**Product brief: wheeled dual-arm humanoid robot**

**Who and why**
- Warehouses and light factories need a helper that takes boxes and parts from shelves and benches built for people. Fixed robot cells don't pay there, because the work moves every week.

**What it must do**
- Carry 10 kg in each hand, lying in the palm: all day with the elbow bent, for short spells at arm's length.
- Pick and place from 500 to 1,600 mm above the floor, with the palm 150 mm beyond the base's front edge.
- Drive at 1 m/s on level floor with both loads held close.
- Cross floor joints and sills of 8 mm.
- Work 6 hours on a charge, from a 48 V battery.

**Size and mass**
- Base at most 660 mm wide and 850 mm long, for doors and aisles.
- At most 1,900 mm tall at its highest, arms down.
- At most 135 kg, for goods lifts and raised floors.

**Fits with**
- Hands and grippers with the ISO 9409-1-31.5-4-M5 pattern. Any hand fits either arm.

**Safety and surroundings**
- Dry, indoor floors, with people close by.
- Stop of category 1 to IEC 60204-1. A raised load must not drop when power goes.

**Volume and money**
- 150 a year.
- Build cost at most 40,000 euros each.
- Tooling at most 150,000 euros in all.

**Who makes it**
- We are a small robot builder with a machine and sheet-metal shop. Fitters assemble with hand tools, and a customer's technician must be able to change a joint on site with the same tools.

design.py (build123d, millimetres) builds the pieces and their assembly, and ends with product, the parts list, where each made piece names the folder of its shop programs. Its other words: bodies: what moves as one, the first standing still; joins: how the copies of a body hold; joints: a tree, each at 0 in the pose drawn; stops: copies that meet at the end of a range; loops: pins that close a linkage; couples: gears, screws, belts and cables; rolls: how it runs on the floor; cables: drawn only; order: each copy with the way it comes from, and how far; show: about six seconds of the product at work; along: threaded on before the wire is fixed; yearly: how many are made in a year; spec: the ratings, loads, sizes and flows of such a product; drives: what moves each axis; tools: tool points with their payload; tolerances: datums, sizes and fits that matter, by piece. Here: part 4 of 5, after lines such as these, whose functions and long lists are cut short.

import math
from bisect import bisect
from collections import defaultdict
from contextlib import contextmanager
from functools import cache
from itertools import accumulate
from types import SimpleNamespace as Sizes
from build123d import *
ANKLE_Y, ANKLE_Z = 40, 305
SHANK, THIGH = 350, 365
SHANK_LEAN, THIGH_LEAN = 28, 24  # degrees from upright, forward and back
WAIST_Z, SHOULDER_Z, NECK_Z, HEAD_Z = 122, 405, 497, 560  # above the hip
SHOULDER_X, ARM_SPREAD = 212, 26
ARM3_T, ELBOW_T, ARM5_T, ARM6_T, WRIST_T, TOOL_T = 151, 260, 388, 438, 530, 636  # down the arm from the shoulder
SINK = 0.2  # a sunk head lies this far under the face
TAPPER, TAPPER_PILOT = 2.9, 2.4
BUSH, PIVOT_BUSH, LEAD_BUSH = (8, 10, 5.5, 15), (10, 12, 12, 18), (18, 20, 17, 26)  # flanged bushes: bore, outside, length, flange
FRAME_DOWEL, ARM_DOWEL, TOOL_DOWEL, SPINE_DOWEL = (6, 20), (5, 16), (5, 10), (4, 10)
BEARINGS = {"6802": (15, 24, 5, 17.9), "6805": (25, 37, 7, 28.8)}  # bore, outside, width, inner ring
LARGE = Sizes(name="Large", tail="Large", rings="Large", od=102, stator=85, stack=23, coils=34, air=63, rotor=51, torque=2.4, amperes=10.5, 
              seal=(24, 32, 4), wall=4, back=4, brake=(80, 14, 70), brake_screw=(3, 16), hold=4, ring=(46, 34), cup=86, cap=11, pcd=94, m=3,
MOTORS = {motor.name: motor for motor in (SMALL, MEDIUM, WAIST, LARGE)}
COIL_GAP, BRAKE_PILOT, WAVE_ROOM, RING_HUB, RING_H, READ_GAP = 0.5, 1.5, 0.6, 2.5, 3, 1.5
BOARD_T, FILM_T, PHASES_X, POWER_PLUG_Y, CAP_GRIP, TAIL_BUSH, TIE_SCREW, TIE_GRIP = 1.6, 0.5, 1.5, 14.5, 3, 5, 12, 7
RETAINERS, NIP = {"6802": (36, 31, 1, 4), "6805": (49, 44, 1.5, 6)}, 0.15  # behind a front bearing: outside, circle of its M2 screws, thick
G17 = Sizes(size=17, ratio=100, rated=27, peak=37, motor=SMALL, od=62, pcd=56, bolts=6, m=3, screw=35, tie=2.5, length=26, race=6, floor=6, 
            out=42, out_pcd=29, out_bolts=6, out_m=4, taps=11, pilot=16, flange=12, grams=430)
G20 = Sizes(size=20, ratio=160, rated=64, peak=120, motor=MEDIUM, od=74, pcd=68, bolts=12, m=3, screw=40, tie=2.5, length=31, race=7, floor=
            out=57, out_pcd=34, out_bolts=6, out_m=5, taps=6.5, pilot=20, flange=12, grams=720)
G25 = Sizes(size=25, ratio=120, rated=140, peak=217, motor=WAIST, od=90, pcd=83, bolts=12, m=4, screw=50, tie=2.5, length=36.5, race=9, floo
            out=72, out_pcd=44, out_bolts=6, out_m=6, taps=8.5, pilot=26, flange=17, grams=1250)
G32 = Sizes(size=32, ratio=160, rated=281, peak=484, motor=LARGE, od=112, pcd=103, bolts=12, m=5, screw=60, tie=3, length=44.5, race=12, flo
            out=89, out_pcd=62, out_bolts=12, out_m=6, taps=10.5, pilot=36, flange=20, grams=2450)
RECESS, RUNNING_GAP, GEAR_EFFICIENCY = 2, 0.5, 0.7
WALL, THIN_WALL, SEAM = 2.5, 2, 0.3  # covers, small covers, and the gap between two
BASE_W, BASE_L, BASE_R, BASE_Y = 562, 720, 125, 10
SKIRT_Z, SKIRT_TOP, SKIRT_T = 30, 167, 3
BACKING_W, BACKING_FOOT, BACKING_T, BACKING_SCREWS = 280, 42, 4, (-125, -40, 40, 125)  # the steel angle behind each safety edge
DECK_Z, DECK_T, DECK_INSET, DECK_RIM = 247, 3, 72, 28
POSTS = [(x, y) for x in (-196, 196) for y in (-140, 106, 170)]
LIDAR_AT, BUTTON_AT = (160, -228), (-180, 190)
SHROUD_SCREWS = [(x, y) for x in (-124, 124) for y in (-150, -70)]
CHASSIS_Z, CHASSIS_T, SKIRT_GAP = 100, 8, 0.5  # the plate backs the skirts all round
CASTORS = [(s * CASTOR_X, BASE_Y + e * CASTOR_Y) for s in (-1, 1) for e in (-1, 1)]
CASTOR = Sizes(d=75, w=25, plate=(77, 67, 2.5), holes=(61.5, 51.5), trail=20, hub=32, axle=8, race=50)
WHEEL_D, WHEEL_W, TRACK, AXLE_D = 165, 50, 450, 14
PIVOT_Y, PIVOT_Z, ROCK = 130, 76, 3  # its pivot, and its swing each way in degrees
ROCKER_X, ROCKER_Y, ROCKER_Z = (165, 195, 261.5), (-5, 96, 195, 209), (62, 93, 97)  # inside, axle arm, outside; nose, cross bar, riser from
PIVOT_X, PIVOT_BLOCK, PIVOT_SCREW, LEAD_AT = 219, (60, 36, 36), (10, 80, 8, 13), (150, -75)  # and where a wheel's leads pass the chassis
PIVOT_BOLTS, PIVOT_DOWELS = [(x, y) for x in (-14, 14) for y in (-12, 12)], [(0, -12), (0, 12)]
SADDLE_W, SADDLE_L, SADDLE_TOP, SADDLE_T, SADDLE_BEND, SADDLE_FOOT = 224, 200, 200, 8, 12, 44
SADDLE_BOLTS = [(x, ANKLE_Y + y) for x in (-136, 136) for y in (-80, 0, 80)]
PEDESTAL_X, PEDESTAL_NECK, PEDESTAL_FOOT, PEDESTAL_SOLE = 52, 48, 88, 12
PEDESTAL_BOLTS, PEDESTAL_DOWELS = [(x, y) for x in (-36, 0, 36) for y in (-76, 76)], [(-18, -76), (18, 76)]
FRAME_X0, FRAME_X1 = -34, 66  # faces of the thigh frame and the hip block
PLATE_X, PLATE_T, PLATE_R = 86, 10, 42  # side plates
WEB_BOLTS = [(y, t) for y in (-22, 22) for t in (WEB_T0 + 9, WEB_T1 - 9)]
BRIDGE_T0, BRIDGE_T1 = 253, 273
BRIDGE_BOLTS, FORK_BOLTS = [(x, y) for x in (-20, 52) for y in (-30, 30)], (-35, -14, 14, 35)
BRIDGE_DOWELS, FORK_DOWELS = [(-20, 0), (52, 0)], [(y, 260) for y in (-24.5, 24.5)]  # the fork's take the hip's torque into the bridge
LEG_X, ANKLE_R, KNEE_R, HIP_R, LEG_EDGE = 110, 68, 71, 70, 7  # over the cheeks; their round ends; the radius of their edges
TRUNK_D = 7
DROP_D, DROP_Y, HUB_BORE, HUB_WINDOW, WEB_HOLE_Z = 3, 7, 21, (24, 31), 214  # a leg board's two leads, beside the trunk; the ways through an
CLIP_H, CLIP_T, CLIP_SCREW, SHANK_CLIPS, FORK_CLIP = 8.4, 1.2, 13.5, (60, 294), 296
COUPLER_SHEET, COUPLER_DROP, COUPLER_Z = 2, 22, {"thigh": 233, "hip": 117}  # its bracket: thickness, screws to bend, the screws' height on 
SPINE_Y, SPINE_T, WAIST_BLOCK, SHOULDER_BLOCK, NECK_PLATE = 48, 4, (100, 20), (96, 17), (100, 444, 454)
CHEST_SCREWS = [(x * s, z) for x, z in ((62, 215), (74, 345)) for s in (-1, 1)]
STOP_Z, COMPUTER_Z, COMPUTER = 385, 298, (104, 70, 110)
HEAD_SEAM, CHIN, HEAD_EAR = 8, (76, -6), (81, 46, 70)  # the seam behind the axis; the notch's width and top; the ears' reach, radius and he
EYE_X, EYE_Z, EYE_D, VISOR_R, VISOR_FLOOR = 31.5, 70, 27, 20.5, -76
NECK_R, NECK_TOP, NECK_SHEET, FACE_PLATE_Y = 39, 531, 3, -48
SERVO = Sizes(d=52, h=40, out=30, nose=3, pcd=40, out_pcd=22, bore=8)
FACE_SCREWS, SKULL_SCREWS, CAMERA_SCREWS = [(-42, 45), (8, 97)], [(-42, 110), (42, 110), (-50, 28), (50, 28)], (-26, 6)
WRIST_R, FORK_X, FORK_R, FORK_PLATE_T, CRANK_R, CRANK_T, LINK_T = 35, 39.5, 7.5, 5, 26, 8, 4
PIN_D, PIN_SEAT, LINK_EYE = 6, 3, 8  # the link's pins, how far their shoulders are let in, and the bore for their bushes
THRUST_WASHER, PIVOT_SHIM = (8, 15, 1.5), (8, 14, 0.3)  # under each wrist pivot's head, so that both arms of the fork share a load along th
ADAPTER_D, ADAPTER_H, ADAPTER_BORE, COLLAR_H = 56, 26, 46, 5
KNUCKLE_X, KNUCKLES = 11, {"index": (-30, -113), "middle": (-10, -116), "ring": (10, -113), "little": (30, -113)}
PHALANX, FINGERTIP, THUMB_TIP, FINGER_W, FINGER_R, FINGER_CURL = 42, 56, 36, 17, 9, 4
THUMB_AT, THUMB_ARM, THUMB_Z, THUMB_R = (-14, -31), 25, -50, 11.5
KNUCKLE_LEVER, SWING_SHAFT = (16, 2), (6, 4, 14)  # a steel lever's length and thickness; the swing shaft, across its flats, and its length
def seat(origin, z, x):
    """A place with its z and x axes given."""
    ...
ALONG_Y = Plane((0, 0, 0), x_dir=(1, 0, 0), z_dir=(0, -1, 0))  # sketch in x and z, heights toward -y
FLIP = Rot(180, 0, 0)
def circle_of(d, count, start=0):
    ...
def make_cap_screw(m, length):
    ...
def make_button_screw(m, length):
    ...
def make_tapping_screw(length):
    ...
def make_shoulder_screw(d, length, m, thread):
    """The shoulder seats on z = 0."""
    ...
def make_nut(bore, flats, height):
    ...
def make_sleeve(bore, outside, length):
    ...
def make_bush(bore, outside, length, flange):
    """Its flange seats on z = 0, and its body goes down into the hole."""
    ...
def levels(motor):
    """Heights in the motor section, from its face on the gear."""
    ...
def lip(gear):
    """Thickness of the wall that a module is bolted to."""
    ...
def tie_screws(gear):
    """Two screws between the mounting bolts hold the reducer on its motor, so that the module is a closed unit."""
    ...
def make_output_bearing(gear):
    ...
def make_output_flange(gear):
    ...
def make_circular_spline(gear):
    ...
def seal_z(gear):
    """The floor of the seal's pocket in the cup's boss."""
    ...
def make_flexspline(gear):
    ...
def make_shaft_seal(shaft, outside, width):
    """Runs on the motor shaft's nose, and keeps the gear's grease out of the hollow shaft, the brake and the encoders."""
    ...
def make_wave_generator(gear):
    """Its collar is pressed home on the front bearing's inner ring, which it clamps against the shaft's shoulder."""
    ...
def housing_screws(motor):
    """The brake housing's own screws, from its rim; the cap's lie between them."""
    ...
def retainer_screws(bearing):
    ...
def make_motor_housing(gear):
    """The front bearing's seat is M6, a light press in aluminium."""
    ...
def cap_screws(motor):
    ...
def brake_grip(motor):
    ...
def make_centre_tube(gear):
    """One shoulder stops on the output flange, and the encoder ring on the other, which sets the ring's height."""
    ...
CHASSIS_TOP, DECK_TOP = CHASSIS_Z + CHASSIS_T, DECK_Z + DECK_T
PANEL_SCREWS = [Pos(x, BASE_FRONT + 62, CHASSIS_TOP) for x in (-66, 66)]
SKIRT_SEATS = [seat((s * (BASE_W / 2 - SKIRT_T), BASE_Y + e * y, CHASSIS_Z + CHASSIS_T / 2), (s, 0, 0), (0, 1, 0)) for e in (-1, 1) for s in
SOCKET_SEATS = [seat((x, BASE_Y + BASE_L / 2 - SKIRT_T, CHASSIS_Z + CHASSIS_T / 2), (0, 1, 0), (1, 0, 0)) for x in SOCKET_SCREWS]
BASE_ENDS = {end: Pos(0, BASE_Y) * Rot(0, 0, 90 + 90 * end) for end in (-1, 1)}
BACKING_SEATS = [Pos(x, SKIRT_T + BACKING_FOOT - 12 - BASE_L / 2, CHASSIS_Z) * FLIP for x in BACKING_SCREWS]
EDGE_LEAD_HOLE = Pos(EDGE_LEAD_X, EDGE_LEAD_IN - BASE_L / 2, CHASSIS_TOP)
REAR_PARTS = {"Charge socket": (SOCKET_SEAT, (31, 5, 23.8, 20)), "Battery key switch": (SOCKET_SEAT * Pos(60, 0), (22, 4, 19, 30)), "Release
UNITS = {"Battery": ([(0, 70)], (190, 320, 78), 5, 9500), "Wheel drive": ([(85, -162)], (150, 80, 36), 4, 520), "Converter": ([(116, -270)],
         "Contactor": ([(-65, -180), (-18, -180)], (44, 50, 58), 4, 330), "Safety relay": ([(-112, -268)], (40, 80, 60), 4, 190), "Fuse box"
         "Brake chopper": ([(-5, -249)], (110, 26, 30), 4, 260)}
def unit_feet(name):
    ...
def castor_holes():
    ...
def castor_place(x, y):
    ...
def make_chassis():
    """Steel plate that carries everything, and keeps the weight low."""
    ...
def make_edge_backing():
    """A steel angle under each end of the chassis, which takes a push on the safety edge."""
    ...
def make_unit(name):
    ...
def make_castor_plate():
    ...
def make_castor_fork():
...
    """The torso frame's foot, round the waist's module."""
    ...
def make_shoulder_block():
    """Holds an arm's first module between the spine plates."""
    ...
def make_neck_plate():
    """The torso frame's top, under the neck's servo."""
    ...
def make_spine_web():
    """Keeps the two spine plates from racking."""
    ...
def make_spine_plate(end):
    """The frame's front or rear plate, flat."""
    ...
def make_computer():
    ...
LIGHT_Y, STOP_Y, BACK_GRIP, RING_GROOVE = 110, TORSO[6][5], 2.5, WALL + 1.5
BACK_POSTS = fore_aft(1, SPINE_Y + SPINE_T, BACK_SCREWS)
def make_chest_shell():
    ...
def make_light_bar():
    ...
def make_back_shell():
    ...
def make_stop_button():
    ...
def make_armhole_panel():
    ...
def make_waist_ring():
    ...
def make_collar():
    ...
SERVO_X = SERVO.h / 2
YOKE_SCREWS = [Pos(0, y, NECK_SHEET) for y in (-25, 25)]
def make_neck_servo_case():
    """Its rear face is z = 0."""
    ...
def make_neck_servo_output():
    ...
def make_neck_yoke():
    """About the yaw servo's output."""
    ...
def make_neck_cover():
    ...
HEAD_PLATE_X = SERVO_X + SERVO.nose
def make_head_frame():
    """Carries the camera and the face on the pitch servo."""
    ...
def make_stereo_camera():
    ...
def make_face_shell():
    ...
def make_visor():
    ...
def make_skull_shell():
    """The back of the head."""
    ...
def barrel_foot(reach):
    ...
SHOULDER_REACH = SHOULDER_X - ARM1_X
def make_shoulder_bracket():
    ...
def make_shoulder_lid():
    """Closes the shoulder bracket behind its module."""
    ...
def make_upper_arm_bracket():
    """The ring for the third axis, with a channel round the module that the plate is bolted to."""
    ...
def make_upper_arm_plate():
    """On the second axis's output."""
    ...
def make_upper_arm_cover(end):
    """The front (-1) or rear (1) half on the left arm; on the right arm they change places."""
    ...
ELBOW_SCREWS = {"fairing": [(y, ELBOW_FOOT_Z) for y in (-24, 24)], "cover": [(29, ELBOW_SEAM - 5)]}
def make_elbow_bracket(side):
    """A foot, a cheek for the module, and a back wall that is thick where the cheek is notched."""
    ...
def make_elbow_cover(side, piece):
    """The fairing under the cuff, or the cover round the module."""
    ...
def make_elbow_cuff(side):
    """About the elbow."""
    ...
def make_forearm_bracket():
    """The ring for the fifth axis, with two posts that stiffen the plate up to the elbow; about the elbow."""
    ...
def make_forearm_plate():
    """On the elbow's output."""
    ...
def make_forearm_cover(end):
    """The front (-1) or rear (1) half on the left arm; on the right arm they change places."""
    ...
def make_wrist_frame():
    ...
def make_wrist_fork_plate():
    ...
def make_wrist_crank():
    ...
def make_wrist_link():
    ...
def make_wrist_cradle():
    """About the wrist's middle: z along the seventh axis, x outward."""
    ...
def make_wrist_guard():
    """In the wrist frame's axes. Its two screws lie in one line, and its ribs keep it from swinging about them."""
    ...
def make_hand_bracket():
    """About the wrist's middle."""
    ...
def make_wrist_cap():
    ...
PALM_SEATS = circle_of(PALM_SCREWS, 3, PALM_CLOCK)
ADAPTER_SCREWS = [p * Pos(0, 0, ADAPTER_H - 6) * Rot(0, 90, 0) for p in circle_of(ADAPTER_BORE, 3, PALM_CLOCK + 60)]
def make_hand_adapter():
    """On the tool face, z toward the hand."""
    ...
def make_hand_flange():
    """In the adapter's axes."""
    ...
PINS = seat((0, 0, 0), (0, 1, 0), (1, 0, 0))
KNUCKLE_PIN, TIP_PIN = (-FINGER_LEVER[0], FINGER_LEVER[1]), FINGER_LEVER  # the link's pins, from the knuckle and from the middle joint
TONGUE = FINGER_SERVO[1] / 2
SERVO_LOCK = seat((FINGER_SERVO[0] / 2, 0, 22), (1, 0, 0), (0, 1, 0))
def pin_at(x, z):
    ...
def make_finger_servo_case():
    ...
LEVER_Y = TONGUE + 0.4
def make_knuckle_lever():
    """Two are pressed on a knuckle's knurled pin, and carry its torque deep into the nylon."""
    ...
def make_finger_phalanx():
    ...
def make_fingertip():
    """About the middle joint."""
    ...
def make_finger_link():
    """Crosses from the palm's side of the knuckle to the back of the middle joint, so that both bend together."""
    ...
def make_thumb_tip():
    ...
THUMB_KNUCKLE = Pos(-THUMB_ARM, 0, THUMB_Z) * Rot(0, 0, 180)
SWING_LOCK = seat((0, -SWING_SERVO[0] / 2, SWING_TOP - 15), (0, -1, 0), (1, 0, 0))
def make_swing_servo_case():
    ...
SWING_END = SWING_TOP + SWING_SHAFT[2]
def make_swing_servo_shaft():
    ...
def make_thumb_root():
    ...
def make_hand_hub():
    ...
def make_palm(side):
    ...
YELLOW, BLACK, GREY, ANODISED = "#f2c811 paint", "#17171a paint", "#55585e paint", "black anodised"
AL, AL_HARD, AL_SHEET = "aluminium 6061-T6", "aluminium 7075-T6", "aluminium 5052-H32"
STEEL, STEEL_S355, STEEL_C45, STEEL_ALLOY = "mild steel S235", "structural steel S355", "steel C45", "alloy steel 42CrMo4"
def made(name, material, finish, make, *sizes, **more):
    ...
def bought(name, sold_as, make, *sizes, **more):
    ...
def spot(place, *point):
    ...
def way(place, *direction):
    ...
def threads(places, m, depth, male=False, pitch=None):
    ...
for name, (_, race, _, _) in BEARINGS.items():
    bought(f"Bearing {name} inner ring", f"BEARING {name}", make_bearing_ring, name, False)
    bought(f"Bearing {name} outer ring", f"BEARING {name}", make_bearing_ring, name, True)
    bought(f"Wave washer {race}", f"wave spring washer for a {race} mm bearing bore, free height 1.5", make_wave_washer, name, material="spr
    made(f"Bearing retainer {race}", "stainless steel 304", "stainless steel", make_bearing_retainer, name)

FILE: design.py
for gear in (G17, G20, G25, G32):
    unit = (f"strain wave reducer, hollow unit {gear.size}, {'short' if gear.floor else 'full-length'} cup, with sealed crossed roller bearing and input seal, "
            f"{gear.ratio} to 1, average {gear.rated} N m, peak {gear.peak} N m")
    taps = threads([Pos(0, 0, gear.nose) * p for p in circle_of(gear.out_pcd, gear.out_bolts)], gear.out_m, gear.taps)
    for part, make, share, finish, more in (("Output bearing", make_output_bearing, 0.13, "blackened steel", {}), ("Output flange", make_output_flange, 0.24, "bright steel", {"threads": taps}),
                                            ("Circular spline", make_circular_spline, 0.44, "blackened steel", {}), ("Flexspline", make_flexspline, 0.06, "bright steel", {}), ("Wave generator", make_wave_generator, 0.13, "bright steel", {})):
        bought(f"{part} {gear.size}", unit, make, gear, material="alloy steel", finish=finish, grams=round(share * gear.grams), **more)
    bought(f"Shaft seal {gear.size}", unit, make_shaft_seal, *gear.motor.seal, material="rubber NBR", finish="black rubber")
    made(f"Motor housing {gear.size}", AL, ANODISED, make_motor_housing, gear)
    made(f"Centre tube {gear.size}", "stainless steel 304", "stainless steel", make_centre_tube, gear)

made("Chassis", STEEL, BLACK, make_chassis)
made("Saddle", STEEL, BLACK, make_saddle)
SIDES = {1: "left", -1: "right"}
for side, word in SIDES.items():
    made(f"{word.title()} rocker", AL, "aluminium", make_rocker, side)
made("Pivot block", AL, "aluminium", make_pivot_block)
made("Edge backing", STEEL_S355, BLACK, make_edge_backing)
made("Deck post", AL, "aluminium", make_deck_post)
made("Front skirt", AL_SHEET, BLACK, make_skirt, False)
made("Rear skirt", AL_SHEET, BLACK, make_skirt, True)
made("Hood", "ABS", YELLOW, make_hood)
made("Sensor panel", "PA12", YELLOW, make_sensor_panel)
made("Front deck", AL_SHEET, "#0c0c10 paint", make_deck, -1)
made("Rear deck", AL_SHEET, "#0c0c10 paint", make_deck, 1)
made("Shroud", "PETG", BLACK, make_shroud)
for name, sold_as in (("Battery", "lithium battery pack 48 V 40 Ah with protection board, thermistor, fused charge port and key switch input"), ("Wheel drive", "two-axis servo drive 48 V 2 x 15 A with brake chopper and quick-stop input"),
                      ("Converter", "DC converter 48 V to 24 V 15 A and 12 V 10 A, with fused outputs"), ("Contactor", "two-pole DC contactor 48 V 2 x 50 A, 24 V coil, with mirror contact, precharge relay and resistors"),
                      ("Safety relay", "two-channel safety relay 24 V with feedback loop, one instant output and three delayed ones of 8 A, each two contacts in series"), ("Fuse box", "fuse box with two 30 A fuses and one of 15 A, 58 V"),
                      ("Brake chopper", "shunt regulator 56 V with 2200 uF and a 100 W resistor, 1500 W for a second")):
    bought(name, sold_as, make_unit, name, material="aluminium and plastics", finish="#2b4a7a plastic" if name == "Battery" else "grey plastic", grams=UNITS[name][3])
CASTOR_SOLD = "AGV swivel castor 75 mm, polyurethane tread, plate 77 x 67, 100 high, 75 kg"
bought("Castor plate", CASTOR_SOLD, make_castor_plate, material="zinc steel", finish="zinc steel", grams=153)
bought("Castor fork", CASTOR_SOLD, make_castor_fork, material="zinc steel", finish="zinc steel", grams=194)
bought("Castor wheel", CASTOR_SOLD, make_castor_wheel, material="polyurethane on nylon", finish="grey plastic", grams=87)
HUB_MOTOR = "hub servo motor 165 mm, 48 V 250 W, 10 N m, with encoder and spring-applied brake 24 V"
bought("Hub motor stator", HUB_MOTOR, make_hub_motor_stator, material="steel and copper", finish="bright steel", grams=1700)
bought("Hub motor wheel", HUB_MOTOR, make_hub_motor_wheel, material="aluminium with polyurethane tyre", finish="black rubber", grams=1600)
bought("Rocker pivot", "shoulder screw {} x {}, M{}, ISO 7379, 12.9".format(*PIVOT_SCREW), make_shoulder_screw, *PIVOT_SCREW, material="alloy steel", finish="blackened steel", threads=threads([Pos()], *PIVOT_SCREW[2:], True))
COMPOSITE = {"material": "steel strip with bronze and PTFE lining", "finish": "tin-plated steel"}
bought("Wrist bush", "flanged composite bush {} x {} x {}, flange {}".format(*BUSH), make_bush, *BUSH, **COMPOSITE)
bought("Link bush", f"composite bush {PIN_D} x {LINK_EYE} x {LINK_T}", make_sleeve, PIN_D, LINK_EYE, LINK_T, **COMPOSITE)
bought("Pivot bush", "flanged composite bush {} x {} x {}, flange {}".format(*PIVOT_BUSH), make_bush, *PIVOT_BUSH, **COMPOSITE)
bought("Thrust washer", "plain thrust washer {} x {} x {}, dry-running plastic".format(*THRUST_WASHER), make_sleeve, *THRUST_WASHER, material="acetal (POM)", finish="grey plastic")
bought("Pivot shim", "shim ring {} x {} x {}, DIN 988".format(*PIVOT_SHIM), make_sleeve, *PIVOT_SHIM, material="steel", finish="bright steel")
for name, sizes in (("Lead bush", LEAD_BUSH), ("Cable bush", BUSH)):
    bought(name, "flanged plain bush {} x {} x {}, flange {}, plastic".format(*sizes), make_bush, *sizes, material="nylon", finish="black plastic")
for d, length in (FRAME_DOWEL, ARM_DOWEL, TOOL_DOWEL, SPINE_DOWEL, (2, 8), (2, 16)):
    bought(f"Dowel {d}x{length}", f"hardened dowel pin {d} m6 x {length}, steel, ISO 8734", make_sleeve, 0, d, length, material="hardened steel", finish="bright steel")
bought("Safety edge", "pressure-sensitive safety edge 42 x 15 with adhesive back, bent to shape", make_safety_edge, material="rubber EPDM", finish="black rubber", grams=480)
bought("Depth camera", "depth camera 92 x 25, 12 V 3 W, Ethernet", make_depth_camera, material="aluminium and glass", finish="black plastic", grams=75)
bought("Lidar", "dome lidar 50 mm, 12 V 4 W, with a protective field and its output", make_lidar, material="plastics", finish="#20241f plastic", grams=110, threads=threads([p * FLIP for p in LIDAR_SCREWS], 3, 7))
PANEL_PARTS = {"Power button": (19, 3, 16, 28), **{name: sizes for name, (_, sizes) in REAR_PARTS.items()}}
for name, sold_as, finish in (("Power button", "panel push button 16 mm, 24 V", "stainless steel"), ("Charge socket", "panel socket 24 mm, 60 V 20 A", "black plastic"),
                              ("Battery key switch", "panel key switch 19 mm, 60 V 1 A", "stainless steel"), ("Release button", "panel push button 16 mm, hold to run, 24 V 8 A", "stainless steel")):
    bought(name, sold_as, make_panel_part, *PANEL_PARTS[name], material="brass", finish=finish, grams=25, threads=threads([Pos()], PANEL_PARTS[name][2], 12, True, 1))
bought("Stop button", "short mushroom stop switch for a 22 mm hole, two channels, 24 V", make_stop_button, material="plastics", finish="red plastic", grams=60, threads=threads([Pos()], 22, 12, True, 1))
for name, d in (*[(name, sizes[2]) for name, sizes in PANEL_PARTS.items()], ("Stop button", 22)):
    bought(f"{name} nut", f"panel nut {round(d)} x 1", make_nut, d, d + 4, 3, material="brass", finish="nickel", threads=threads([Pos(0, 0, 3)], d, 3, False, 1))

made("Pedestal", AL, ANODISED, make_pedestal)
ANKLE_OUT, KNEE_OUT = PEDESTAL_X + 1, FRAME_X1 + 1
made("Ankle output hub", AL, "aluminium", make_output_hub, PLATE_X - ANKLE_OUT)
made("Leg output hub", AL, "aluminium", make_output_hub, PLATE_X - KNEE_OUT)
made("Ankle idler hub", AL, ANODISED, make_idler_hub, PLATE_X - PEDESTAL_X)
made("Leg idler hub", AL, ANODISED, make_idler_hub, PLATE_X + FRAME_X0)
made("Shank drive plate", AL_HARD, "aluminium", make_shank_plate, True)
made("Shank idler plate", AL_HARD, "aluminium", make_shank_plate, False)
made("Shank web", AL, "aluminium", make_shank_web)
made("Thigh frame", AL, "aluminium", make_thigh_frame)
made("Fork bridge", AL, "aluminium", make_fork_bridge)
made("Fork drive plate", AL_HARD, "aluminium", make_fork_plate, True)
made("Fork idler plate", AL_HARD, "aluminium", make_fork_plate, False)
made("Hip block", AL, "aluminium", make_hip_block)
made("Coupler bracket", AL_SHEET, "aluminium", make_coupler_bracket)
bought("Trunk coupler", "panel T-coupler 60 V with keyed, latching plugs (two 6 mm poles of 50 A and an 11 mm signal plug each side) and two branch leads", make_trunk_coupler, material="plastics and brass", finish="black plastic", grams=35)
for name, width in (("Trunk clip", 12), ("Base clip", 18)):
    bought(name, f"screw-down cable clip {width} x 8, nylon", make_trunk_clip, width, material="nylon", finish="black plastic")
ENDS = {-1: "front", 1: "rear"}
for end, word in ENDS.items():
    made(f"Shank {word} cover", "ABS", YELLOW, make_shank_cover, end)
    made(f"Thigh {word} cover", "ABS", YELLOW, make_thigh_cover, end)
    made(f"Hip {word} cover", "PA12", BLACK, make_hip_cover, end)
    made(f"Spine {word} plate", AL, "aluminium", make_spine_plate, end)
    made(f"Upper arm cover {'AB'[end > 0]}", "PA12", YELLOW, make_upper_arm_cover, end)
    made(f"Forearm cover {'AB'[end > 0]}", "PA12", YELLOW, make_forearm_cover, end)
made("Knee cheek", "PA12", YELLOW, make_knee_cheek)
made("Hip cheek", "PA12", YELLOW, make_hip_cheek)
made("Leg cap", "ABS", "black plastic", make_leg_cap)

made("Waist block", AL, "aluminium", make_waist_block)
made("Shoulder block", AL, "aluminium", make_shoulder_block)
made("Spine web", AL, "aluminium", make_spine_web)
made("Neck plate", AL, "aluminium", make_neck_plate)
made("Chest shell", "ABS", YELLOW, make_chest_shell)
made("Back shell", "ABS", YELLOW, make_back_shell)
made("Armhole panel", "PA12", BLACK, make_armhole_panel)
made("Waist ring", "PA12", YELLOW, make_waist_ring)
made("Collar", "PA12", YELLOW, make_collar)
bought("Computer", "vision and motion computer 24 V 60 W with fan, CAN, wireless, attitude sensor and speaker", make_computer, material="aluminium", finish="grey steel", grams=1400, threads=threads(fore_aft(1, SPINE_Y, COMPUTER_SCREWS), 4, 10))
bought("Light bar", "LED light bar 5 x 40, 5 V 0.5 W, with diffuser", make_light_bar, material="acrylic", finish="white plastic", grams=6)
NECK_SERVO = "hollow-shaft servo actuator 52 mm, 48 V 30 W, 100 to 1, 5 N m, with driver"
bought("Neck servo", NECK_SERVO, make_neck_servo_case, material="aluminium", finish="black plastic", grams=260, threads=threads([FLIP * p for p in circle_of(SERVO.pcd, 4, 45)], 3, 8))
bought("Neck servo output", NECK_SERVO, make_neck_servo_output, material="steel", finish="bright steel", grams=50, threads=threads([Pos(0, 0, SERVO.h + SERVO.nose) * p for p in circle_of(SERVO.out_pcd, 4, 45)], 3, 8))
made("Neck yoke", STEEL_S355, BLACK, make_neck_yoke)
made("Neck cover", "PA12", BLACK, make_neck_cover)
made("Head frame", STEEL_S355, BLACK, make_head_frame)
made("Face shell", "PA12", YELLOW, make_face_shell)
made("Skull shell", "PA12", YELLOW, make_skull_shell)
made("Visor", "resin", "#26282c paint", make_visor)
bought("Stereo camera", "stereo camera, 63 mm base, 5 V 3 W", make_stereo_camera, material="aluminium and glass", finish="black plastic", grams=150, threads=threads(fore_aft(1, FACE_PLATE_Y, [(c, EYE_Z) for c in CAMERA_SCREWS]), 3, 8))

made("Shoulder bracket", AL_HARD, ANODISED, make_shoulder_bracket)
made("Shoulder lid", AL_SHEET, ANODISED, make_shoulder_lid)
made("Upper arm bracket", AL_HARD, ANODISED, make_upper_arm_bracket)
made("Upper arm plate", AL_HARD, ANODISED, make_upper_arm_plate)
made("Forearm bracket", AL_HARD, ANODISED, make_forearm_bracket)
made("Forearm plate", AL_HARD, ANODISED, make_forearm_plate)
made("Wrist frame", AL_HARD, ANODISED, make_wrist_frame)
made("Wrist fork plate", AL, ANODISED, make_wrist_fork_plate)
made("Wrist crank", STEEL_C45, "blackened steel", make_wrist_crank)
made("Wrist link", STEEL_C45, "blackened steel", make_wrist_link)
made("Wrist cradle", AL_HARD, ANODISED, make_wrist_cradle)
made("Wrist guard", "PA12", YELLOW, make_wrist_guard)
made("Wrist cap", "PA12", YELLOW, make_wrist_cap)
made("Hand bracket", AL, YELLOW, make_hand_bracket)
made("Hand adapter", AL, ANODISED, make_hand_adapter)
made("Hand flange", AL, "aluminium", make_hand_flange)
for side, word in SIDES.items():
    made(f"{word.title()} elbow bracket", AL_HARD, ANODISED, make_elbow_bracket, side)
    for piece in ELBOW_SCREWS:
        made(f"{word.title()} elbow {piece}", "PA12", BLACK, make_elbow_cover, side, piece)
    made(f"{word.title()} elbow cuff", "PA12", YELLOW, make_elbow_cuff, side)
    made(f"{word.title()} palm", "PA12", GREY, make_palm, side)
for name, d, length, m in (("Wrist pivot", BUSH[0], 8, 6), ("Link pin", PIN_D, PIN_SEAT + LINK_T + 1, 5)):
    bought(name, f"precision shoulder screw {d} x {length} with short thread M{m} x {m}", make_shoulder_screw, d, length, m, m, material="alloy steel", finish="blackened steel", threads=threads([Pos()], m, m, True))
made("Finger phalanx", "PA12", "#5d6472 paint", make_finger_phalanx)
made("Fingertip", "PA12", "#5d6472 paint", make_fingertip)
made("Finger link", "stainless steel 304", "stainless steel", make_finger_link)
made("Knuckle lever", "stainless steel 304", "stainless steel", make_knuckle_lever)
made("Thumb root", "PA12", GREY, make_thumb_root)
made("Thumb tip", "PA12", GREY, make_thumb_tip)
FINGER_SOLD = "finger servo, coreless motor with planetary and worm stages and bus driver, 12 V, 1.2 N m"
SWING_SOLD = "planetary gear servo 13 mm, coreless motor with bus driver, 12 V, 0.6 N m"
bought("Hand hub", "potted servo bus hub, CAN, with converter 48 V to 12 V 3 A and six fused outputs", make_hand_hub, material="plastics", finish="black plastic", grams=20)
bought("Finger servo", FINGER_SOLD, make_finger_servo_case, material="steel", finish="grey steel", grams=26, threads=threads([SERVO_LOCK], 2, 6))
bought("Finger servo output", FINGER_SOLD, make_sleeve, 3, 4.5, 2 * TONGUE + 0.4, material="steel", finish="bright steel")
bought("Swing servo", SWING_SOLD, make_swing_servo_case, material="steel", finish="grey steel", grams=22, threads=threads([SWING_LOCK], 2, 5))
bought("Swing servo shaft", SWING_SOLD, make_swing_servo_shaft, material="steel", finish="bright steel", grams=4, threads=threads([Pos(0, 0, SWING_END)], 2, 7))
bought("Knuckle pin", "grooved pin 3 x 16, knurled", make_sleeve, 0, 3, 16, material="steel", finish="bright steel")

# ================================================================ where the copies stand, and in which order they go together
PLACES, BODIES, JOINS, JOINTS, COUPLES, LOOPS, DRIVES, STOPS, TOOLS, CABLES, WHEELS = defaultdict(list), {"base": []}, [], [], [], [], [], [], [], [], []
OPEN_STEPS, BOARDS = [[]], {}


def copy(piece, place, body):
    PLACES[piece].append(place)
    name = f"{piece}-{len(PLACES[piece])}"
    BODIES.setdefault(body, []).append(name)
    return name


def put(names, direction=None, travel=40, **more):
    OPEN_STEPS[-1].append({"put": names, **({"from": direction, "travel": travel} if direction else {}), **more})


def fit(piece, place, body, *direction, travel=40):
    """One copy, which comes from that direction in its own axes; with none it is the first of its group."""
    name = copy(piece, place, body)
    put([name], direction and way(place, *direction), travel)
    return name


@contextmanager
def group(name, direction=None, travel=100, **more):
    OPEN_STEPS.append([])
    yield
    steps = OPEN_STEPS.pop()
    OPEN_STEPS[-1].append({"group": name, "steps": steps})
    put([f"@{name}"], direction, travel, **more)


def screws(m, length, frame, places, grip, body, head="cap", travel=None, **more):
    """Screws whose heads bear grip above the places, and come from there."""
    standard, make, sizes = {"cap": (f"ISO4762 M{m}x{length}", make_cap_screw, (m, length)), "button": (f"ISO7380 M{m}x{length}", make_button_screw, (m, length)),
                             "tapping": (f"TAPPING {m}x{length}", make_tapping_screw, (length,))}[head]
    piece, steps = bought(f"{head.title()} screw {standard.split()[1]}", standard, make, *sizes, finish="blackened steel"), defaultdict(list)
    for place in places:
        steps[tuple(round(v, 4) for v in way(frame * place))].append(copy(piece, frame * place * Pos(0, 0, grip), body))
    for direction, names in steps.items():
        put(names, list(direction), travel or length + 2, **more)
    return [name for names in steps.values() for name in names]


def join(how, *pairs):
    JOINS.extend([a, b, how] for a, b in pairs)


def dowels(size, frame, places, piece, body, proud=8, **more):
    d, length = size
    for place in places:
        pin = copy(f"Dowel {d}x{length}", frame * place * Pos(0, 0, proud - length), body)
        put([pin], way(frame * place), 20, **more)
        join("press", (pin, piece))


def hinge(name, on, moves, place, limits=None, axis=None, **more):
    JOINTS.append({"name": name, "type": "hinge", "on": on, "moves": moves, "at": spot(place), "axis": axis or way(place), **({"range": limits} if limits else {}), **more})


def drive(joint, by, rated, peak, speed, brake=False):
    DRIVES.append({"joint": joint, "by": by, "rated": rated, "peak": peak, "speed": speed, "brake": brake})


def bends(corners, radius):
    """Straight runs between corners, which are bent to that radius. Gives each end of a bend: its corner's tag, its point and its heading."""
    ways = [(b - a).normalized() for (_, a), (_, b) in zip(corners, corners[1:])]
    through = [(*corners[0], ways[0])]
    for (tag, corner), before, after in zip(corners[1:], ways, ways[1:]):
        reach = radius * max(math.tan(math.radians(before.get_angle(after)) / 2), 0.1)
        through += [(tag, corner - before * reach, before), (tag, corner + after * reach, after)]
    through.append((*corners[-1], ways[-1]))
    return [through[0], *[b for a, b in zip(through, through[1:]) if (b[1] - a[1]).length > 0.5]]


def lay(d, through, finish="black rubber"):
    CABLES.append({"d": d, "finish": finish, "through": [[body, [round(v, 2) for v in p], [round(v, 4) for v in heading]] for body, p, heading in through]})


def cable(d, *runs, finish="black rubber"):
    """Bent to three diameters. Each run: a body, a frame, and corners in that frame."""
    lay(d, bends([(body, (frame * Pos(p)).position) for body, frame, *points in runs for p in points], 3 * d), finish)


def strand(wide, deep, *runs):
    """The way of one strand of the trunk, at that place in the bundle. Each run: a body, a frame, the direction across the bundle, how far it fans out, and the bundle's corners."""
    corners = [((body, Vector(way(frame, *side)), spread), (frame * Pos(p)).position) for body, frame, side, spread, *points in runs for p in points]
    middle, through = bends(corners, 3 * TRUNK_D), []
    plugs = [point for (_, _, spread), point, _ in middle if spread > 1]
    for (body, side, spread), point, heading in middle:
        normal, (u, v) = side.cross(heading).normalized(), fanned(wide, deep, spread)
        if spread > 1 or all((point - plug).length > 12 for plug in plugs):  # it fans out over a bend that is next to a plug
            through.append((body, point + heading.cross(normal) * u + normal * v, heading))
    return through


def ball_bearing(name, place, inner_body, outer_body, direction):
    rings = copy(f"Bearing {name} inner ring", place, inner_body), copy(f"Bearing {name} outer ring", place, outer_body)
    put(list(rings), direction)
    return rings

def module(name, gear, mount, output, on, moves, limits, speed, axis=None, drives=None):
    """Builds a joint module aside, slides it onto its mounting face and bolts it. output: the place of its output's face."""
    motor, n, size, z, spins = gear.motor, gear.motor.name, gear.size, levels(gear.motor), f"{name} rotor"
    rear, turning, back = mount * Pos(0, 0, -gear.length), output * Pos(0, 0, -gear.nose), way(mount, 0, 0, -1)
    from_behind = lambda height: rear * Pos(0, 0, height) * FLIP
    with group(f"{name} module", back, 130):
        housing = fit(f"Motor housing {size}", rear, on)
        front = ball_bearing(motor.bearing, rear * Pos(0, 0, -motor.wall), spins, on, back)
        fit(f"Bearing retainer {BEARINGS[motor.bearing][1]}", from_behind(-motor.wall), on, 0, 0, 1, travel=50)
        screws(2, RETAINERS[motor.bearing][3], from_behind(-motor.wall), retainer_screws(motor.bearing), RETAINERS[motor.bearing][2], on, travel=50)
        stator = fit(f"{n} stator", rear, on, 0, 0, -1)
        with group(f"{name} shaft", back, 100):
            shaft = fit(f"{n} motor shaft", rear, spins)
            rotor = fit(f"{n} rotor", rear, spins, 0, 0, -1, travel=60)
            tail = ball_bearing(motor.bearing, rear * Pos(0, 0, z.bearing), spins, on, back)
            bush = fit(f"{motor.rings} tail bush", rear * Pos(0, 0, z.tail), spins, 0, 0, -1)
        plug = fit(f"Wave generator {size}", mount, spins, 0, 0, 1, travel=50)  # pressed on in the open, with a sleeve on its hub and the shaft's tail on the anvil
        with group(f"{name} end", back, 40):
            fit(f"{motor.tail} brake housing", rear * Pos(0, 0, z.rear - levels(MOTORS[motor.tail]).rear), on)
            fit(f"Wave washer {BEARINGS[motor.bearing][1]}", rear * Pos(0, 0, z.bearing - WAVE_ROOM), on, 0, 0, 1)
        screws(motor.m, motor.screws[0], rear, housing_screws(motor), z.rear - z.rim - motor.m - SINK, on)
        disc = copy(f"{n} brake disc", rear, spins)
        put([copy(f"{n} brake", rear, on), disc], back)
        screws(*motor.brake_screw, from_behind(z.brake), circle_of(motor.brake[2], 3), brake_grip(motor), on)
        fast = fit(f"{motor.rings} motor encoder ring", rear * Pos(0, 0, z.rings), spins, 0, 0, -1)
        flange, cup = copy(f"Output flange {size}", turning, moves), copy(f"Flexspline {size}", turning, moves)
        seal = copy(f"Shaft seal {size}", turning * Pos(0, 0, seal_z(gear)), moves)
        put([copy(f"Output bearing {size}", mount, on), copy(f"Circular spline {size}", mount, on), flange, cup, seal], way(mount), 50)  # greased, and slid over the wave generator while the shaft is turned
        screws(gear.tie, TIE_SCREW, rear, tie_screws(gear), TIE_GRIP, on, travel=gear.length + 10)
        tube = fit(f"Centre tube {size}", turning, moves, 0, 0, -1, travel=130)
        slow = fit(f"{motor.rings} output encoder ring", rear * Pos(0, 0, z.rings), moves, 0, 0, -1)
        for piece, height in (("insulating ring", z.rim), ("drive board", z.board), ("module cap", z.cap)):
            cap = fit(f"{motor.tail} {piece}", from_behind(height), on, 0, 0, 1)
        screws(motor.m, motor.screws[1], from_behind(z.cap), cap_screws(motor), CAP_GRIP, on)
    screws(gear.m, gear.screw, mount, circle_of(gear.pcd, gear.bolts), lip(gear) - gear.m - SINK, on)
    if not drives:  # no lead is threaded through the module that works the wrist's crank
        tie = copy(f"{motor.rings} lead tie", from_behind(z.cap), on)
        put([tie], in_place="tied")
        join("tie", (tie, cap))
    join("glue", (stator, housing), (rotor, shaft), (fast, shaft), (tube, flange), (slow, tube))
    # Only the brake disc's hub is pressed on: the disc floats on the hub's spline
    join("press", (front[0], shaft), (tail[0], shaft), (front[1], housing), (plug, shaft), (disc, shaft), (bush, shaft))
    hinge(name, on, moves, mount, limits, axis)
    hinge(spins, on, spins, mount, None, axis)
    COUPLES.append({"follows": spins, "drive": name, "ratio": -gear.ratio, "between": [plug, cup], "unit": True})
    given = GEAR_EFFICIENCY * gear.ratio * motor.torque
    drive(drives or name, [stator, rotor], round(min(gear.rated, given), 1), round(min(gear.peak, 2.8 * given), 1), speed, True)
    cable(4 if motor is LARGE else 3, (on, rear, (0, -motor.lead, z.rear + BRAKE_PILOT + COIL_GAP), (0, -motor.lead, z.board)), finish="red plastic")  # phases and thermistor
    cable(1.5, (on, rear, (0, motor.lead, z.rings), (0, motor.lead, z.board)), finish="blue plastic")  # brake coil
    BOARDS[name] = Sizes(body=on, frame=from_behind(z.cap), rim=motor.od / 2)


def output_screws(gear, output, grip, length, body):
    screws(gear.out_m, length, output, circle_of(gear.out_pcd, gear.out_bolts), grip, body)


WORLD, UP = Pos(), [0, 0, 1]
ANKLE = Pos(0, ANKLE_Y, ANKLE_Z)
SHANK_AXES = ANKLE * Rot(SHANK_LEAN, 0, 0)
THIGH_AXES = SHANK_AXES * Pos(0, 0, SHANK) * Rot(-SHANK_LEAN - THIGH_LEAN, 0, 0)
HIP = THIGH_AXES * Pos(0, 0, THIGH) * Rot(THIGH_LEAN, 0, 0)
NECK, HEAD_AXES = HIP * Pos(0, 0, NECK_Z), HIP * Pos(0, 0, HEAD_Z)


def castor(k, body):
    place = castor_place(*CASTORS[k - 1])
    axle = place * seat((-CASTOR.trail, 0, CASTOR.d / 2 - CHASSIS_Z), (0, 1, 0), (1, 0, 0))
    wheel = copy("Castor wheel", axle, f"castor {k} wheel")
    put([copy("Castor plate", place, body), copy("Castor fork", place, f"castor {k}"), wheel], [0, 0, -1])
    screws(6, 10, place, [p * FLIP for p in castor_holes()], CASTOR.plate[2], body, "button", 100)
    hinge(f"castor {k} swivel", body, f"castor {k}", place)
    hinge(f"castor {k} wheel", f"castor {k}", f"castor {k} wheel", axle, None, [1, 0, 0])
    WHEELS.append([f"castor {k} wheel", wheel])


def trunk_clip(piece, place, body):
    fit(piece, place, body, 0, 0, 1, travel=15)
    screws(3, 8, place, [Pos(0, CLIP_SCREW)], CLIP_T, body, "button")


def build_running_gear():
    chassis = fit("Chassis", WORLD, "base")
    for x, y in POSTS:
        fit("Deck post", Pos(x, y, CHASSIS_TOP), "base", 0, 0, 1)
    screws(5, 16, WORLD, [Pos(x, y, CHASSIS_TOP) * FLIP for x, y in POSTS], CHASSIS_T, "base", "button")
    for end in BASE_ENDS.values():
        fit("Edge backing", end, "base", 0, 0, -1)
        screws(6, 12, end, BACKING_SEATS, BACKING_T, "base")
        join("press", (fit("Cable bush", end * EDGE_LEAD_HOLE, "base", 0, 0, 1), chassis))
    for side, word in SIDES.items():
        body, under = f"{word} rocker", Pos(side * PIVOT_X, PIVOT_Y, CHASSIS_Z)
        hub = seat((side * TRACK / 2, BASE_Y, WHEEL_D / 2), (side, 0, 0), (0, 0, -1))
        castor(2 + side, "base")
        with group(f"{word} wheel unit", [0, 0, -1], 120):
            rocker = fit(f"{word.title()} rocker", WORLD, body)
            with group(f"{word} pivot block", UP, 50):
                pivot = fit("Pivot block", under, "base")
                join("press", *[(fit("Pivot bush", under * side_seat(s, PIVOT_BLOCK[0] / 2, 0, PIVOT_Z - CHASSIS_Z), "base", 0, 0, 1), pivot) for s in SIDES])
                dowels(ARM_DOWEL, under, [Pos(p) for p in PIVOT_DOWELS], pivot, "base", 7)
            fit("Rocker pivot", pivot_seat(side), body, 0, 0, 1, travel=100)
            stator, wheel = copy("Hub motor stator", hub, body), copy("Hub motor wheel", hub, f"{word} wheel")
            put([stator, wheel], [side, 0, 0])
            screws(6, 20, WORLD, axle_screws(side), 20 + ROCKER_Z[0] - (WHEEL_D - AXLE_D) / 2 - 1, body)  # their tips bear on the axle's flat
            castor(3 + side, body)
        screws(6, 20, under, [Pos(p) for p in PIVOT_BOLTS], CHASSIS_T, "base")
        join("press", (fit("Lead bush", Pos(side * LEAD_AT[0], LEAD_AT[1], CHASSIS_TOP), "base", 0, 0, 1), chassis))
        hinge(f"{word} suspension", "base", body, pivot_seat(side), [-ROCK, ROCK], [1, 0, 0])
        STOPS.extend({"joint": f"{word} suspension", "at": end, "between": [rocker, chassis]} for end in (-ROCK, ROCK))
        hinge(f"{word} wheel", body, f"{word} wheel", hub, None, [1, 0, 0])
        drive(f"{word} wheel", [stator, wheel], 10, 25, 900, True)
        WHEELS.append([f"{word} wheel", wheel])
    for name, (middles, _, m, _) in UNITS.items():
        for middle in middles:
            fit(name, Pos(*middle, CHASSIS_TOP), "base", 0, 0, 1)
            screws(m, 10, Pos(*middle, CHASSIS_TOP), unit_feet(name), 3, "base")
    saddle = fit("Saddle", WORLD, "base", 0, 0, 1, travel=100)
    dowels(FRAME_DOWEL, WORLD, [Pos(x, ANKLE_Y + y, SADDLE_TOP) for x, y in PEDESTAL_DOWELS], saddle, "base", PEDESTAL_SOLE)
    screws(8, 16, WORLD, [Pos(x, y, CHASSIS_TOP) for x, y in SADDLE_BOLTS], SADDLE_T, "base")
    trunk_clip("Base clip", SADDLE_CLIP, "base")
    with group("sensor panel", UP):
        fit("Sensor panel", WORLD, "base")
        fit("Depth camera", WINDOW_SEAT, "base", 0, 0, -1)
        screws(TAPPER, 9.5, WORLD, WINDOW_SCREWS, 2, "base", "tapping")
    screws(4, 12, WORLD, PANEL_SCREWS, 4, "base")


def panel_part(name, place, thickness, body):
    fit(name, place, body, 0, 0, 1, travel=50)
    fit(f"{name} nut", place * Pos(0, 0, -thickness - 3), body, 0, 0, -1)


def close_base():
    for end, word in ENDS.items():
        place = BASE_ENDS[end]
        with group(f"{word} skirt", [0, end, 0], 400):
            skirt = fit(f"{word.title()} skirt", place, "base")
            join("glue", (fit("Safety edge", place, "base", 0, 0, -1), skirt))
            for name, (hole, _) in REAR_PARTS.items() if end > 0 else ():
                panel_part(name, hole, SKIRT_T, "base")
    screws(4, 10, WORLD, SKIRT_SEATS + SOCKET_SEATS, SKIRT_T, "base", "button")
    # The battery is charged in place. To renew it, its key is turned off, both decks and the rear skirt come off, the hood is raised along the leg, and the pack slides out to the rear.
    put([copy("Hood", WORLD, "base")], path=[[0, 0, 80], [0, -150, 285], [0, 115, 285]])
    with group("front deck", path=[[0, 0, 12], [0, -400, 12]]):
        fit("Front deck", WORLD, "base")
        fit("Shroud", WORLD, "base", 0, 0, 1)
        screws(TAPPER, 13, WORLD, [Pos(x, y, DECK_TOP) * FLIP for x, y in SHROUD_SCREWS], DECK_T, "base", "tapping")
        lidar = Pos(*LIDAR_AT, DECK_TOP) * Rot(0, 0, -45)
        fit("Lidar", lidar, "base", 0, 0, 1)
        screws(3, 8, lidar, [p * FLIP for p in LIDAR_SCREWS], DECK_T, "base")
    with group("rear deck", path=[[0, 0, 30], [0, 250, 30]]):
        fit("Rear deck", WORLD, "base")
        panel_part("Power button", Pos(*BUTTON_AT, DECK_TOP), DECK_T, "base")
    screws(5, 16, WORLD, [Pos(x, y, DECK_TOP) for x, y in POSTS], 0, "base", "button")


def leg_joint(name, frame, child, x0, x1, on, moves, limits, axis):
    """A leg module in its frame, with the idler hub and its bearing behind it."""
    module(name, G32, frame * across(x1 - lip(G32)), child * across(x1 + 1), on, moves, limits, 60, axis)
    hub = fit("Ankle idler hub" if name == "ankle" else "Leg idler hub", frame * across(x0) * FLIP, on, 0, 0, 1, travel=60)
    screws(4, 12, frame, idler_screws(x0), 5, on)
    inner, outer = ball_bearing("6805", frame * across(-PLATE_X) * FLIP, on, moves, [-1, 0, 0])
    join("press", (inner, hub))
    fit("Ankle output hub" if name == "ankle" else "Leg output hub", child * across(x1 + 1), moves, 0, 0, 1)
    return outer


def side_plates(link, frame, body, bearings):
    for side, word in ((1, "drive"), (-1, "idler")):
        plate = fit(f"{link} {word} plate", frame * seat((side * PLATE_X, 0, 0), (side, 0, 0), (0, side, 0)), body, 0, 0, 1)
    join("glue", *[(ring, plate) for ring in bearings])


def cheeks(piece, frame, body):
    for side in SIDES:
        turned_frame = frame * Rot(0, 0, 90 - 90 * side)
        fit(piece, turned_frame, body, 1, 0, 0)
        fit("Leg cap", turned_frame * seat((LEG_X, 0, 0), (1, 0, 0), (0, 1, 0)), body, 0, 0, 1)
        screws(3, 25, turned_frame, cheek_seats(), LEG_X - PLATE_X - PLATE_T + 3, body)


def trunk_coupler(link, frame):
    place = frame * bracket_place(link)
    with group(f"{link} coupler", [-1, 0, 0], 80):
        fit("Coupler bracket", place, link)
        fit("Trunk coupler", place * COUPLER_SEAT, link, 0, 0, 1)
        screws(3, 6, place * COUPLER_SEAT, COUPLER_SCREWS, 2, link, "button")
    screws(3, 8, place, BRACKET_SCREWS, COUPLER_SHEET, link, "button")


def cover_halves(link, frame, body, seats):
    for end, word in ENDS.items():
        put([copy(f"{link} {word} cover", frame, body)], path=[way(frame, 0, end * 72, 16), way(frame, 0, max(end, 0) * 220, 150)] if link == "Shank" else [way(frame, 0, end * 90, 0)])
        for place in seats(end):
            if link == "Hip":
                screws(3, 8, frame, [place], 2.5, body)
            else:
                screws(3, 20 if cover_grip(place) > 10 else 10, frame, [place], cover_grip(place), body, "button")


def build_leg():
    sunk, knee_axes, hip_axes = PLATE_T - 6 - SINK, SHANK_AXES * Pos(0, 0, SHANK), THIGH_AXES * Pos(0, 0, THIGH)
    with group("shank", UP):
        fit("Pedestal", ANKLE, "base")
        # The controller keeps the weight over the wheels, so the ankle and the hip reach their ends only with the knee bent.
        ankle = leg_joint("ankle", ANKLE, SHANK_AXES, -PEDESTAL_X, PEDESTAL_X, "base", "shank", [-8 - SHANK_LEAN, 82 - SHANK_LEAN], [1, 0, 0])
    screws(8, 20, ANKLE, [Pos(x, y, SADDLE_TOP - ANKLE_Z) for x, y in PEDESTAL_BOLTS], PEDESTAL_SOLE, "base")
    fit("Shank web", SHANK_AXES, "shank", 0, 0, 1)
    with group("knee", UP):
        thigh = fit("Thigh frame", THIGH_AXES, "thigh")
        dowels(FRAME_DOWEL, THIGH_AXES, [Pos(x, y, BRIDGE_T0) for x, y in BRIDGE_DOWELS], thigh, "thigh")
        knee = leg_joint("knee", THIGH_AXES, knee_axes, FRAME_X0, FRAME_X1, "thigh", "shank", None, None)
        join("press", (fit("Lead bush", THIGH_AXES * across(FRAME_X1, WEB_HOLE_Z), "thigh", 0, 0, 1), thigh))
        trunk_coupler("thigh", THIGH_AXES)
    side_plates("Shank", SHANK_AXES, "shank", [ankle, knee])
    screws(6, 16, SHANK_AXES, [side_seat(s, PLATE_X, y, t) for s in SIDES for y, t in WEB_BOLTS], sunk, "shank")
    output_screws(G32, SHANK_AXES * across(PLATE_X), sunk, 45, "shank")
    output_screws(G32, knee_axes * across(PLATE_X), sunk, 30, "shank")
    for t in SHANK_CLIPS:
        trunk_clip("Trunk clip", SHANK_AXES * across(PLATE_X + PLATE_T, t), "shank")
    cover_halves("Shank", SHANK_AXES, "shank", shank_cover_seats)
    close_base()
    cheeks("Knee cheek", knee_axes, "shank")
    bridge = fit("Fork bridge", THIGH_AXES, "thigh", 0, 0, 1)
    dowels(FRAME_DOWEL, THIGH_AXES, [side_seat(1, PLATE_X, y, z) for y, z in FORK_DOWELS], bridge, "thigh")
    screws(8, 25, THIGH_AXES, [Pos(x, y, BRIDGE_T0) for x, y in BRIDGE_BOLTS], BRIDGE_T1 - BRIDGE_T0 - 8 - SINK, "thigh")
    with group("hip", UP):
        fit("Hip block", HIP, "hip")
        with group("waist", UP):
            waist = fit("Waist block", HIP, "torso")
            module("waist", G25, HIP * WAIST_MOUNT, HIP * WAIST_OUTPUT, "torso", "hip", None, 90)
        output_screws(G25, HIP * WAIST_OUTPUT, 10, 18, "hip")
        hip = leg_joint("hip", HIP, hip_axes, FRAME_X0, FRAME_X1, "hip", "thigh", None, None)
        trunk_coupler("hip", HIP)
        cover_halves("Hip", HIP, "hip", HIP_COVER_SEATS)
    side_plates("Fork", THIGH_AXES, "thigh", [hip])
    screws(6, 16, THIGH_AXES, [side_seat(s, PLATE_X, y, FORK_BOLT_Z) for s in SIDES for y in FORK_BOLTS], sunk, "thigh")
    output_screws(G32, hip_axes * across(PLATE_X), sunk, 30, "thigh")
    trunk_clip("Trunk clip", THIGH_AXES * across(PLATE_X + PLATE_T, FORK_CLIP), "thigh")
    cover_halves("Thigh", THIGH_AXES, "thigh", THIGH_COVER_SEATS)
    cheeks("Hip cheek", hip_axes, "thigh")
    # These three modules ride on the upper link, so their joints are named from the base up.
    bent = SHANK_LEAN + THIGH_LEAN
    for name, on, moves, limits, axis in (("knee", "shank", "thigh", [-bent, 150 - bent], [-1, 0, 0]), ("hip", "thigh", "hip", [-90 - THIGH_LEAN, 90 - THIGH_LEAN], [1, 0, 0]), ("waist", "hip", "torso", [-90, 90], UP)):
        next(j for j in JOINTS if j["name"] == name).update(on=on, moves=moves, range=limits, axis=axis)
        next(j for j in JOINTS if j["name"] == f"{name} rotor").update(axis=[-v for v in axis])
    return waist


def neck_servo(name, place, on, moves, limits, direction):
    case, output = copy("Neck servo", place, on), copy("Neck servo output", place, moves)
    put([case, output], direction)
    hinge(name, on, moves, place, limits)
    drive(name, [case, output], 5, 11, 120)


def shoulder_axes(side):
    return HIP * seat((side * SHOULDER_X, 0, SHOULDER_Z), (0, -1, 0), (side, 0, 0))


def build_torso(waist):
    ring, blocks = fit("Waist ring", HIP, "torso", 0, 0, 1, travel=120), {}
    with group("torso frame", UP, 140):
        fit("Spine rear plate", HIP * seat((0, SPINE_Y + SPINE_T, 0), (0, -1, 0), (1, 0, 0)), "torso")
        fit("Computer", HIP, "torso", 0, -1, 0)
        screws(4, 12, HIP, fore_aft(1, SPINE_Y, COMPUTER_SCREWS), SPINE_T, "torso")
        for side, word in SIDES.items():
            fit("Spine web", HIP * Rot(0, 0, 90 - 90 * side), "torso", 1, 0, 0)
            with group(f"{word} shoulder block", [0, -1, 0]):
                blocks[side] = fit("Shoulder block", HIP * Rot(0, 0, 90 - 90 * side), "torso")
                module(f"{word} arm 1", G20, HIP * arm1_mount(side), shoulder_axes(side) * barrel_foot(SHOULDER_REACH), "torso", f"{word} shoulder", [-170, 170], 120, [-1, 0, 0])
        with group("neck plate", [0, -1, 0]):
            fit("Neck plate", HIP, "torso")
            foot = HIP * Pos(0, 0, NECK_PLATE[2])
            neck_servo("neck yaw", foot, "torso", "neck", [-90, 90], UP)
            screws(3, 12, foot * FLIP, circle_of(SERVO.pcd, 4, 45), NECK_PLATE[2] - NECK_PLATE[1] - 3 - SINK, "torso")
        fit("Spine front plate", HIP * seat((0, -SPINE_Y, 0), (0, -1, 0), (1, 0, 0)), "torso", 0, 0, 1)
        for end in ENDS:
            for side, place in zip((-1, 1), fore_aft(end, SPINE_Y, SPINE_DOWELS["shoulder"])):
                dowels(SPINE_DOWEL, HIP, [place], blocks[side], "torso", SPINE_T)
            screws(4, 12, HIP, fore_aft(end, SPINE_Y, SPINE_BOLTS["web"] + SPINE_BOLTS["shoulder"] + SPINE_BOLTS["neck"]), SPINE_T, "torso")
    for end in ENDS:  # the ring hangs low on the hip until the shells grip it
        dowels(SPINE_DOWEL, HIP, fore_aft(end, SPINE_Y, SPINE_DOWELS["waist"]), waist, "torso", SPINE_T, aside={ring: [0, 0, -30]})
        screws(4, 12, HIP, fore_aft(end, SPINE_Y, SPINE_BOLTS["waist"]), SPINE_T, "torso", aside={ring: [0, 0, -30]})
    for side in SIDES:
        frame = HIP * Rot(0, 0, 90 - 90 * side)
        fit("Armhole panel", frame, "torso", 1, 0, 0)
        screws(3, 8, frame, [side_seat(1, SHOULDER_FACE, y, z) for y, z in ARMHOLE_SCREWS], THIN_WALL, "torso", "button")
    fit("Collar", HIP, "torso", 0, 0, 1)
    with group("chest", [0, -1, 0], 150):
        chest = fit("Chest shell", HIP, "torso")
        join("glue", (fit("Light bar", HIP, "torso", 0, 1, 0), chest))
    screws(TAPPER, 13, HIP, fore_aft(1, -SPINE_Y - SPINE_T, CHEST_SCREWS), SPINE_T, "torso", "tapping")
    with group("back", [0, 1, 0], 150):
        fit("Back shell", HIP, "torso")
        panel_part("Stop button", HIP * fore_aft(1, STOP_Y, [(0, STOP_Z)])[0], 1.05 * WALL, "torso")
    screws(3, 6, HIP, BACK_POSTS, BACK_GRIP, "torso")


def build_head():
    fit("Neck yoke", NECK, "neck", 0, 0, 1)
    screws(3, 8, NECK, circle_of(SERVO.out_pcd, 4, 45), NECK_SHEET, "neck")
    fit("Neck cover", NECK, "neck", 0, 0, 1, travel=100)
    screws(3, 6, NECK, YOKE_SCREWS, 3, "neck")
    foot = HEAD_AXES * across(-SERVO_X)
    neck_servo("neck pitch", foot, "neck", "head", [-25, 45], [1, 0, 0])
    screws(3, 8, foot * FLIP, circle_of(SERVO.pcd, 4, 45), NECK_SHEET, "neck")
    with group("head frame", [1, 0, 0], 20):
        fit("Head frame", HEAD_AXES, "head")
        fit("Stereo camera", HEAD_AXES, "head", 0, -1, 0)
        screws(3, 8, HEAD_AXES, fore_aft(1, FACE_PLATE_Y, [(c, EYE_Z) for c in CAMERA_SCREWS]), NECK_SHEET, "head")
    screws(3, 8, HEAD_AXES * across(HEAD_PLATE_X), circle_of(SERVO.out_pcd, 4, 45), NECK_SHEET, "head")
    with group("face", [0, -1, 0], 120):
        face = fit("Face shell", HEAD_AXES, "head")
        join("glue", (fit("Visor", HEAD_AXES, "head", 0, -1, 0), face))
    screws(TAPPER, 13, HEAD_AXES, fore_aft(1, FACE_PLATE_Y, FACE_SCREWS), NECK_SHEET, "head", "tapping")
    fit("Skull shell", HEAD_AXES, "head", 0, 1, 0, travel=100)
    screws(TAPPER, 9.5, HEAD_AXES, fore_aft(1, HEAD_SEAM, SKULL_SCREWS), 2.5, "head", "tapping")


def finger_servo(name, place, on, moves, direction=None):
    case, output = copy("Finger servo", place, on), copy("Finger servo output", place * PINS * Pos(0, 0, -TONGUE - 0.2), moves)
    put([case, output], direction and way(place, *direction))
    drive(name, [case, output], 1.2, 1.5, 90)
    return case, output


def cross_pin(piece, length, place, body):
    return fit(piece, place * Pos(0, 0, -length / 2), body, 0, 0, 1, travel=20)


def knuckle_levers(place, body):
    return [fit("Knuckle lever", place * ALONG_Y.offset(y).location, body, 0, 1, 0, travel=30) for y in (LEVER_Y, -LEVER_Y - KNUCKLE_LEVER[1])]


def build_finger(name, place, palm):
    middle, near, far, rod_body = place * Pos(0, 0, -PHALANX), f"{name} phalanx", f"{name} tip", f"{name} link"
    start, end = place * pin_at(*KNUCKLE_PIN), middle * pin_at(*TIP_PIN)
    with group(name, way(place, 0, 0, -1), 60):
        tip = fit("Fingertip", middle, far)
        fit("Finger link", seat(start.position, way(start), end.position - start.position) * Pos(0, 0, -0.75), rod_body, -1, 0, 0)
        tip_pin = cross_pin("Dowel 2x8", 8, end, far)
        phalanx = fit("Finger phalanx", place, near, 0, 0, 1, travel=60)
        middle_pin = cross_pin("Dowel 2x16", 16, middle * PINS, near)
        levers = knuckle_levers(place, near)
        case, output = finger_servo(name, place, palm, near, (0, 0, 1))
        knuckle_pin = cross_pin("Knuckle pin", 16, place * PINS, near)
        link_pin = cross_pin("Dowel 2x8", 8, start, palm)
    screws(2, 6, place, [SERVO_LOCK], 2.2, palm)
    join("press", (tip_pin, tip), (middle_pin, phalanx), *[(knuckle_pin, piece) for piece in (phalanx, output, *levers)], (link_pin, case))
    hinge(name, palm, near, place * PINS, [-FINGER_CURL, 85 - FINGER_CURL])
    hinge(far, near, far, middle * PINS)
    hinge(rod_body, palm, rod_body, start)
    LOOPS.append({"between": [rod_body, far], "at": spot(end), "axis": way(end)})


def build_hand(side, word, hand, tool):
    body, root, tip = f"{word} hand", f"{word} thumb root", f"{word} thumb tip"
    mirrored = lambda x, y, z: hand * Pos(side * x, y, z) * Rot(0, 0, 90 - 90 * side)
    with group(body, way(tool), 30):
        fit(f"{word.title()} palm", hand, body)
        swing = hand * Pos(side * THUMB_AT[0], THUMB_AT[1])
        case, shaft = copy("Swing servo", swing, body), copy("Swing servo shaft", mirrored(*THUMB_AT, 0), root)
        put([case, shaft], way(hand), 60)
        screws(2, 6, swing, [SWING_LOCK], 2, body)
        thumb = mirrored(*THUMB_AT, 0)
        with group(f"{word} thumb", way(hand), 70):
            fit("Thumb root", thumb, root)
            _, output = finger_servo(f"{word} thumb", thumb * THUMB_KNUCKLE, root, tip, (0, 0, -1))
            screws(2, 6, thumb * THUMB_KNUCKLE, [SERVO_LOCK], 2.2, root)
            with group(tip, way(thumb, 0, 0, -1), 40):
                pad = fit("Thumb tip", thumb * THUMB_KNUCKLE, tip)
                levers = knuckle_levers(thumb * THUMB_KNUCKLE, tip)
            pin = cross_pin("Knuckle pin", 16, thumb * THUMB_KNUCKLE * PINS, tip)
        screws(2, 6, thumb, [Pos(0, 0, SWING_END)], 2, root)
        join("press", *[(pin, piece) for piece in (pad, output, *levers)])
        hinge(f"{word} thumb swing", body, root, thumb, [0, 85], way(hand, 0, 0, side))
        hinge(f"{word} thumb", root, tip, thumb * THUMB_KNUCKLE * PINS, [-50, 35])  # from splayed to lying on the palm
        drive(f"{word} thumb swing", [case, shaft], 0.6, 0.9, 90)
        for name, (y, z) in KNUCKLES.items():
            build_finger(f"{word} {name}", mirrored(KNUCKLE_X, y, z) * Rot(0, FINGER_CURL, 0), body)
        with group(f"{word} hand flange", way(hand), 50):
            flange = fit("Hand flange", tool, body)
            join("glue", (fit("Hand hub", hand, body, 0, 0, -1), flange))
        screws(TAPPER, 25, hand, PALM_SEATS, COLLAR_H + 11, body, "tapping")
    screws(3, 10, tool, ADAPTER_SCREWS, (ADAPTER_D - ADAPTER_BORE) / 2, body, "button")
    TOOLS.append({"on": f"{word.title()} palm-1", "at": spot(hand, 0, 0, -40), "payload_kg": 10})


def arm_frames(side):
    """The axes of an arm's links."""
    arm = HIP * Pos(side * SHOULDER_X, 0, SHOULDER_Z) * Rot(0, -side * ARM_SPREAD, 0)
    out = arm * Rot(0, 0, 90 - 90 * side)
    return Sizes(shoulder=shoulder_axes(side), arm=arm, out=out, elbow=arm * Pos(0, 0, -ELBOW_T), forearm=out * Pos(0, 0, -ELBOW_T), frame=out * across(0, -ARM6_T),
                 cradle=arm * seat((0, 0, -WRIST_T), (0, -1, 0), (side, 0, 0)), wrist=arm * Pos(0, 0, -WRIST_T), hand=arm * Pos(0, 0, -TOOL_T - ADAPTER_H - COLLAR_H))
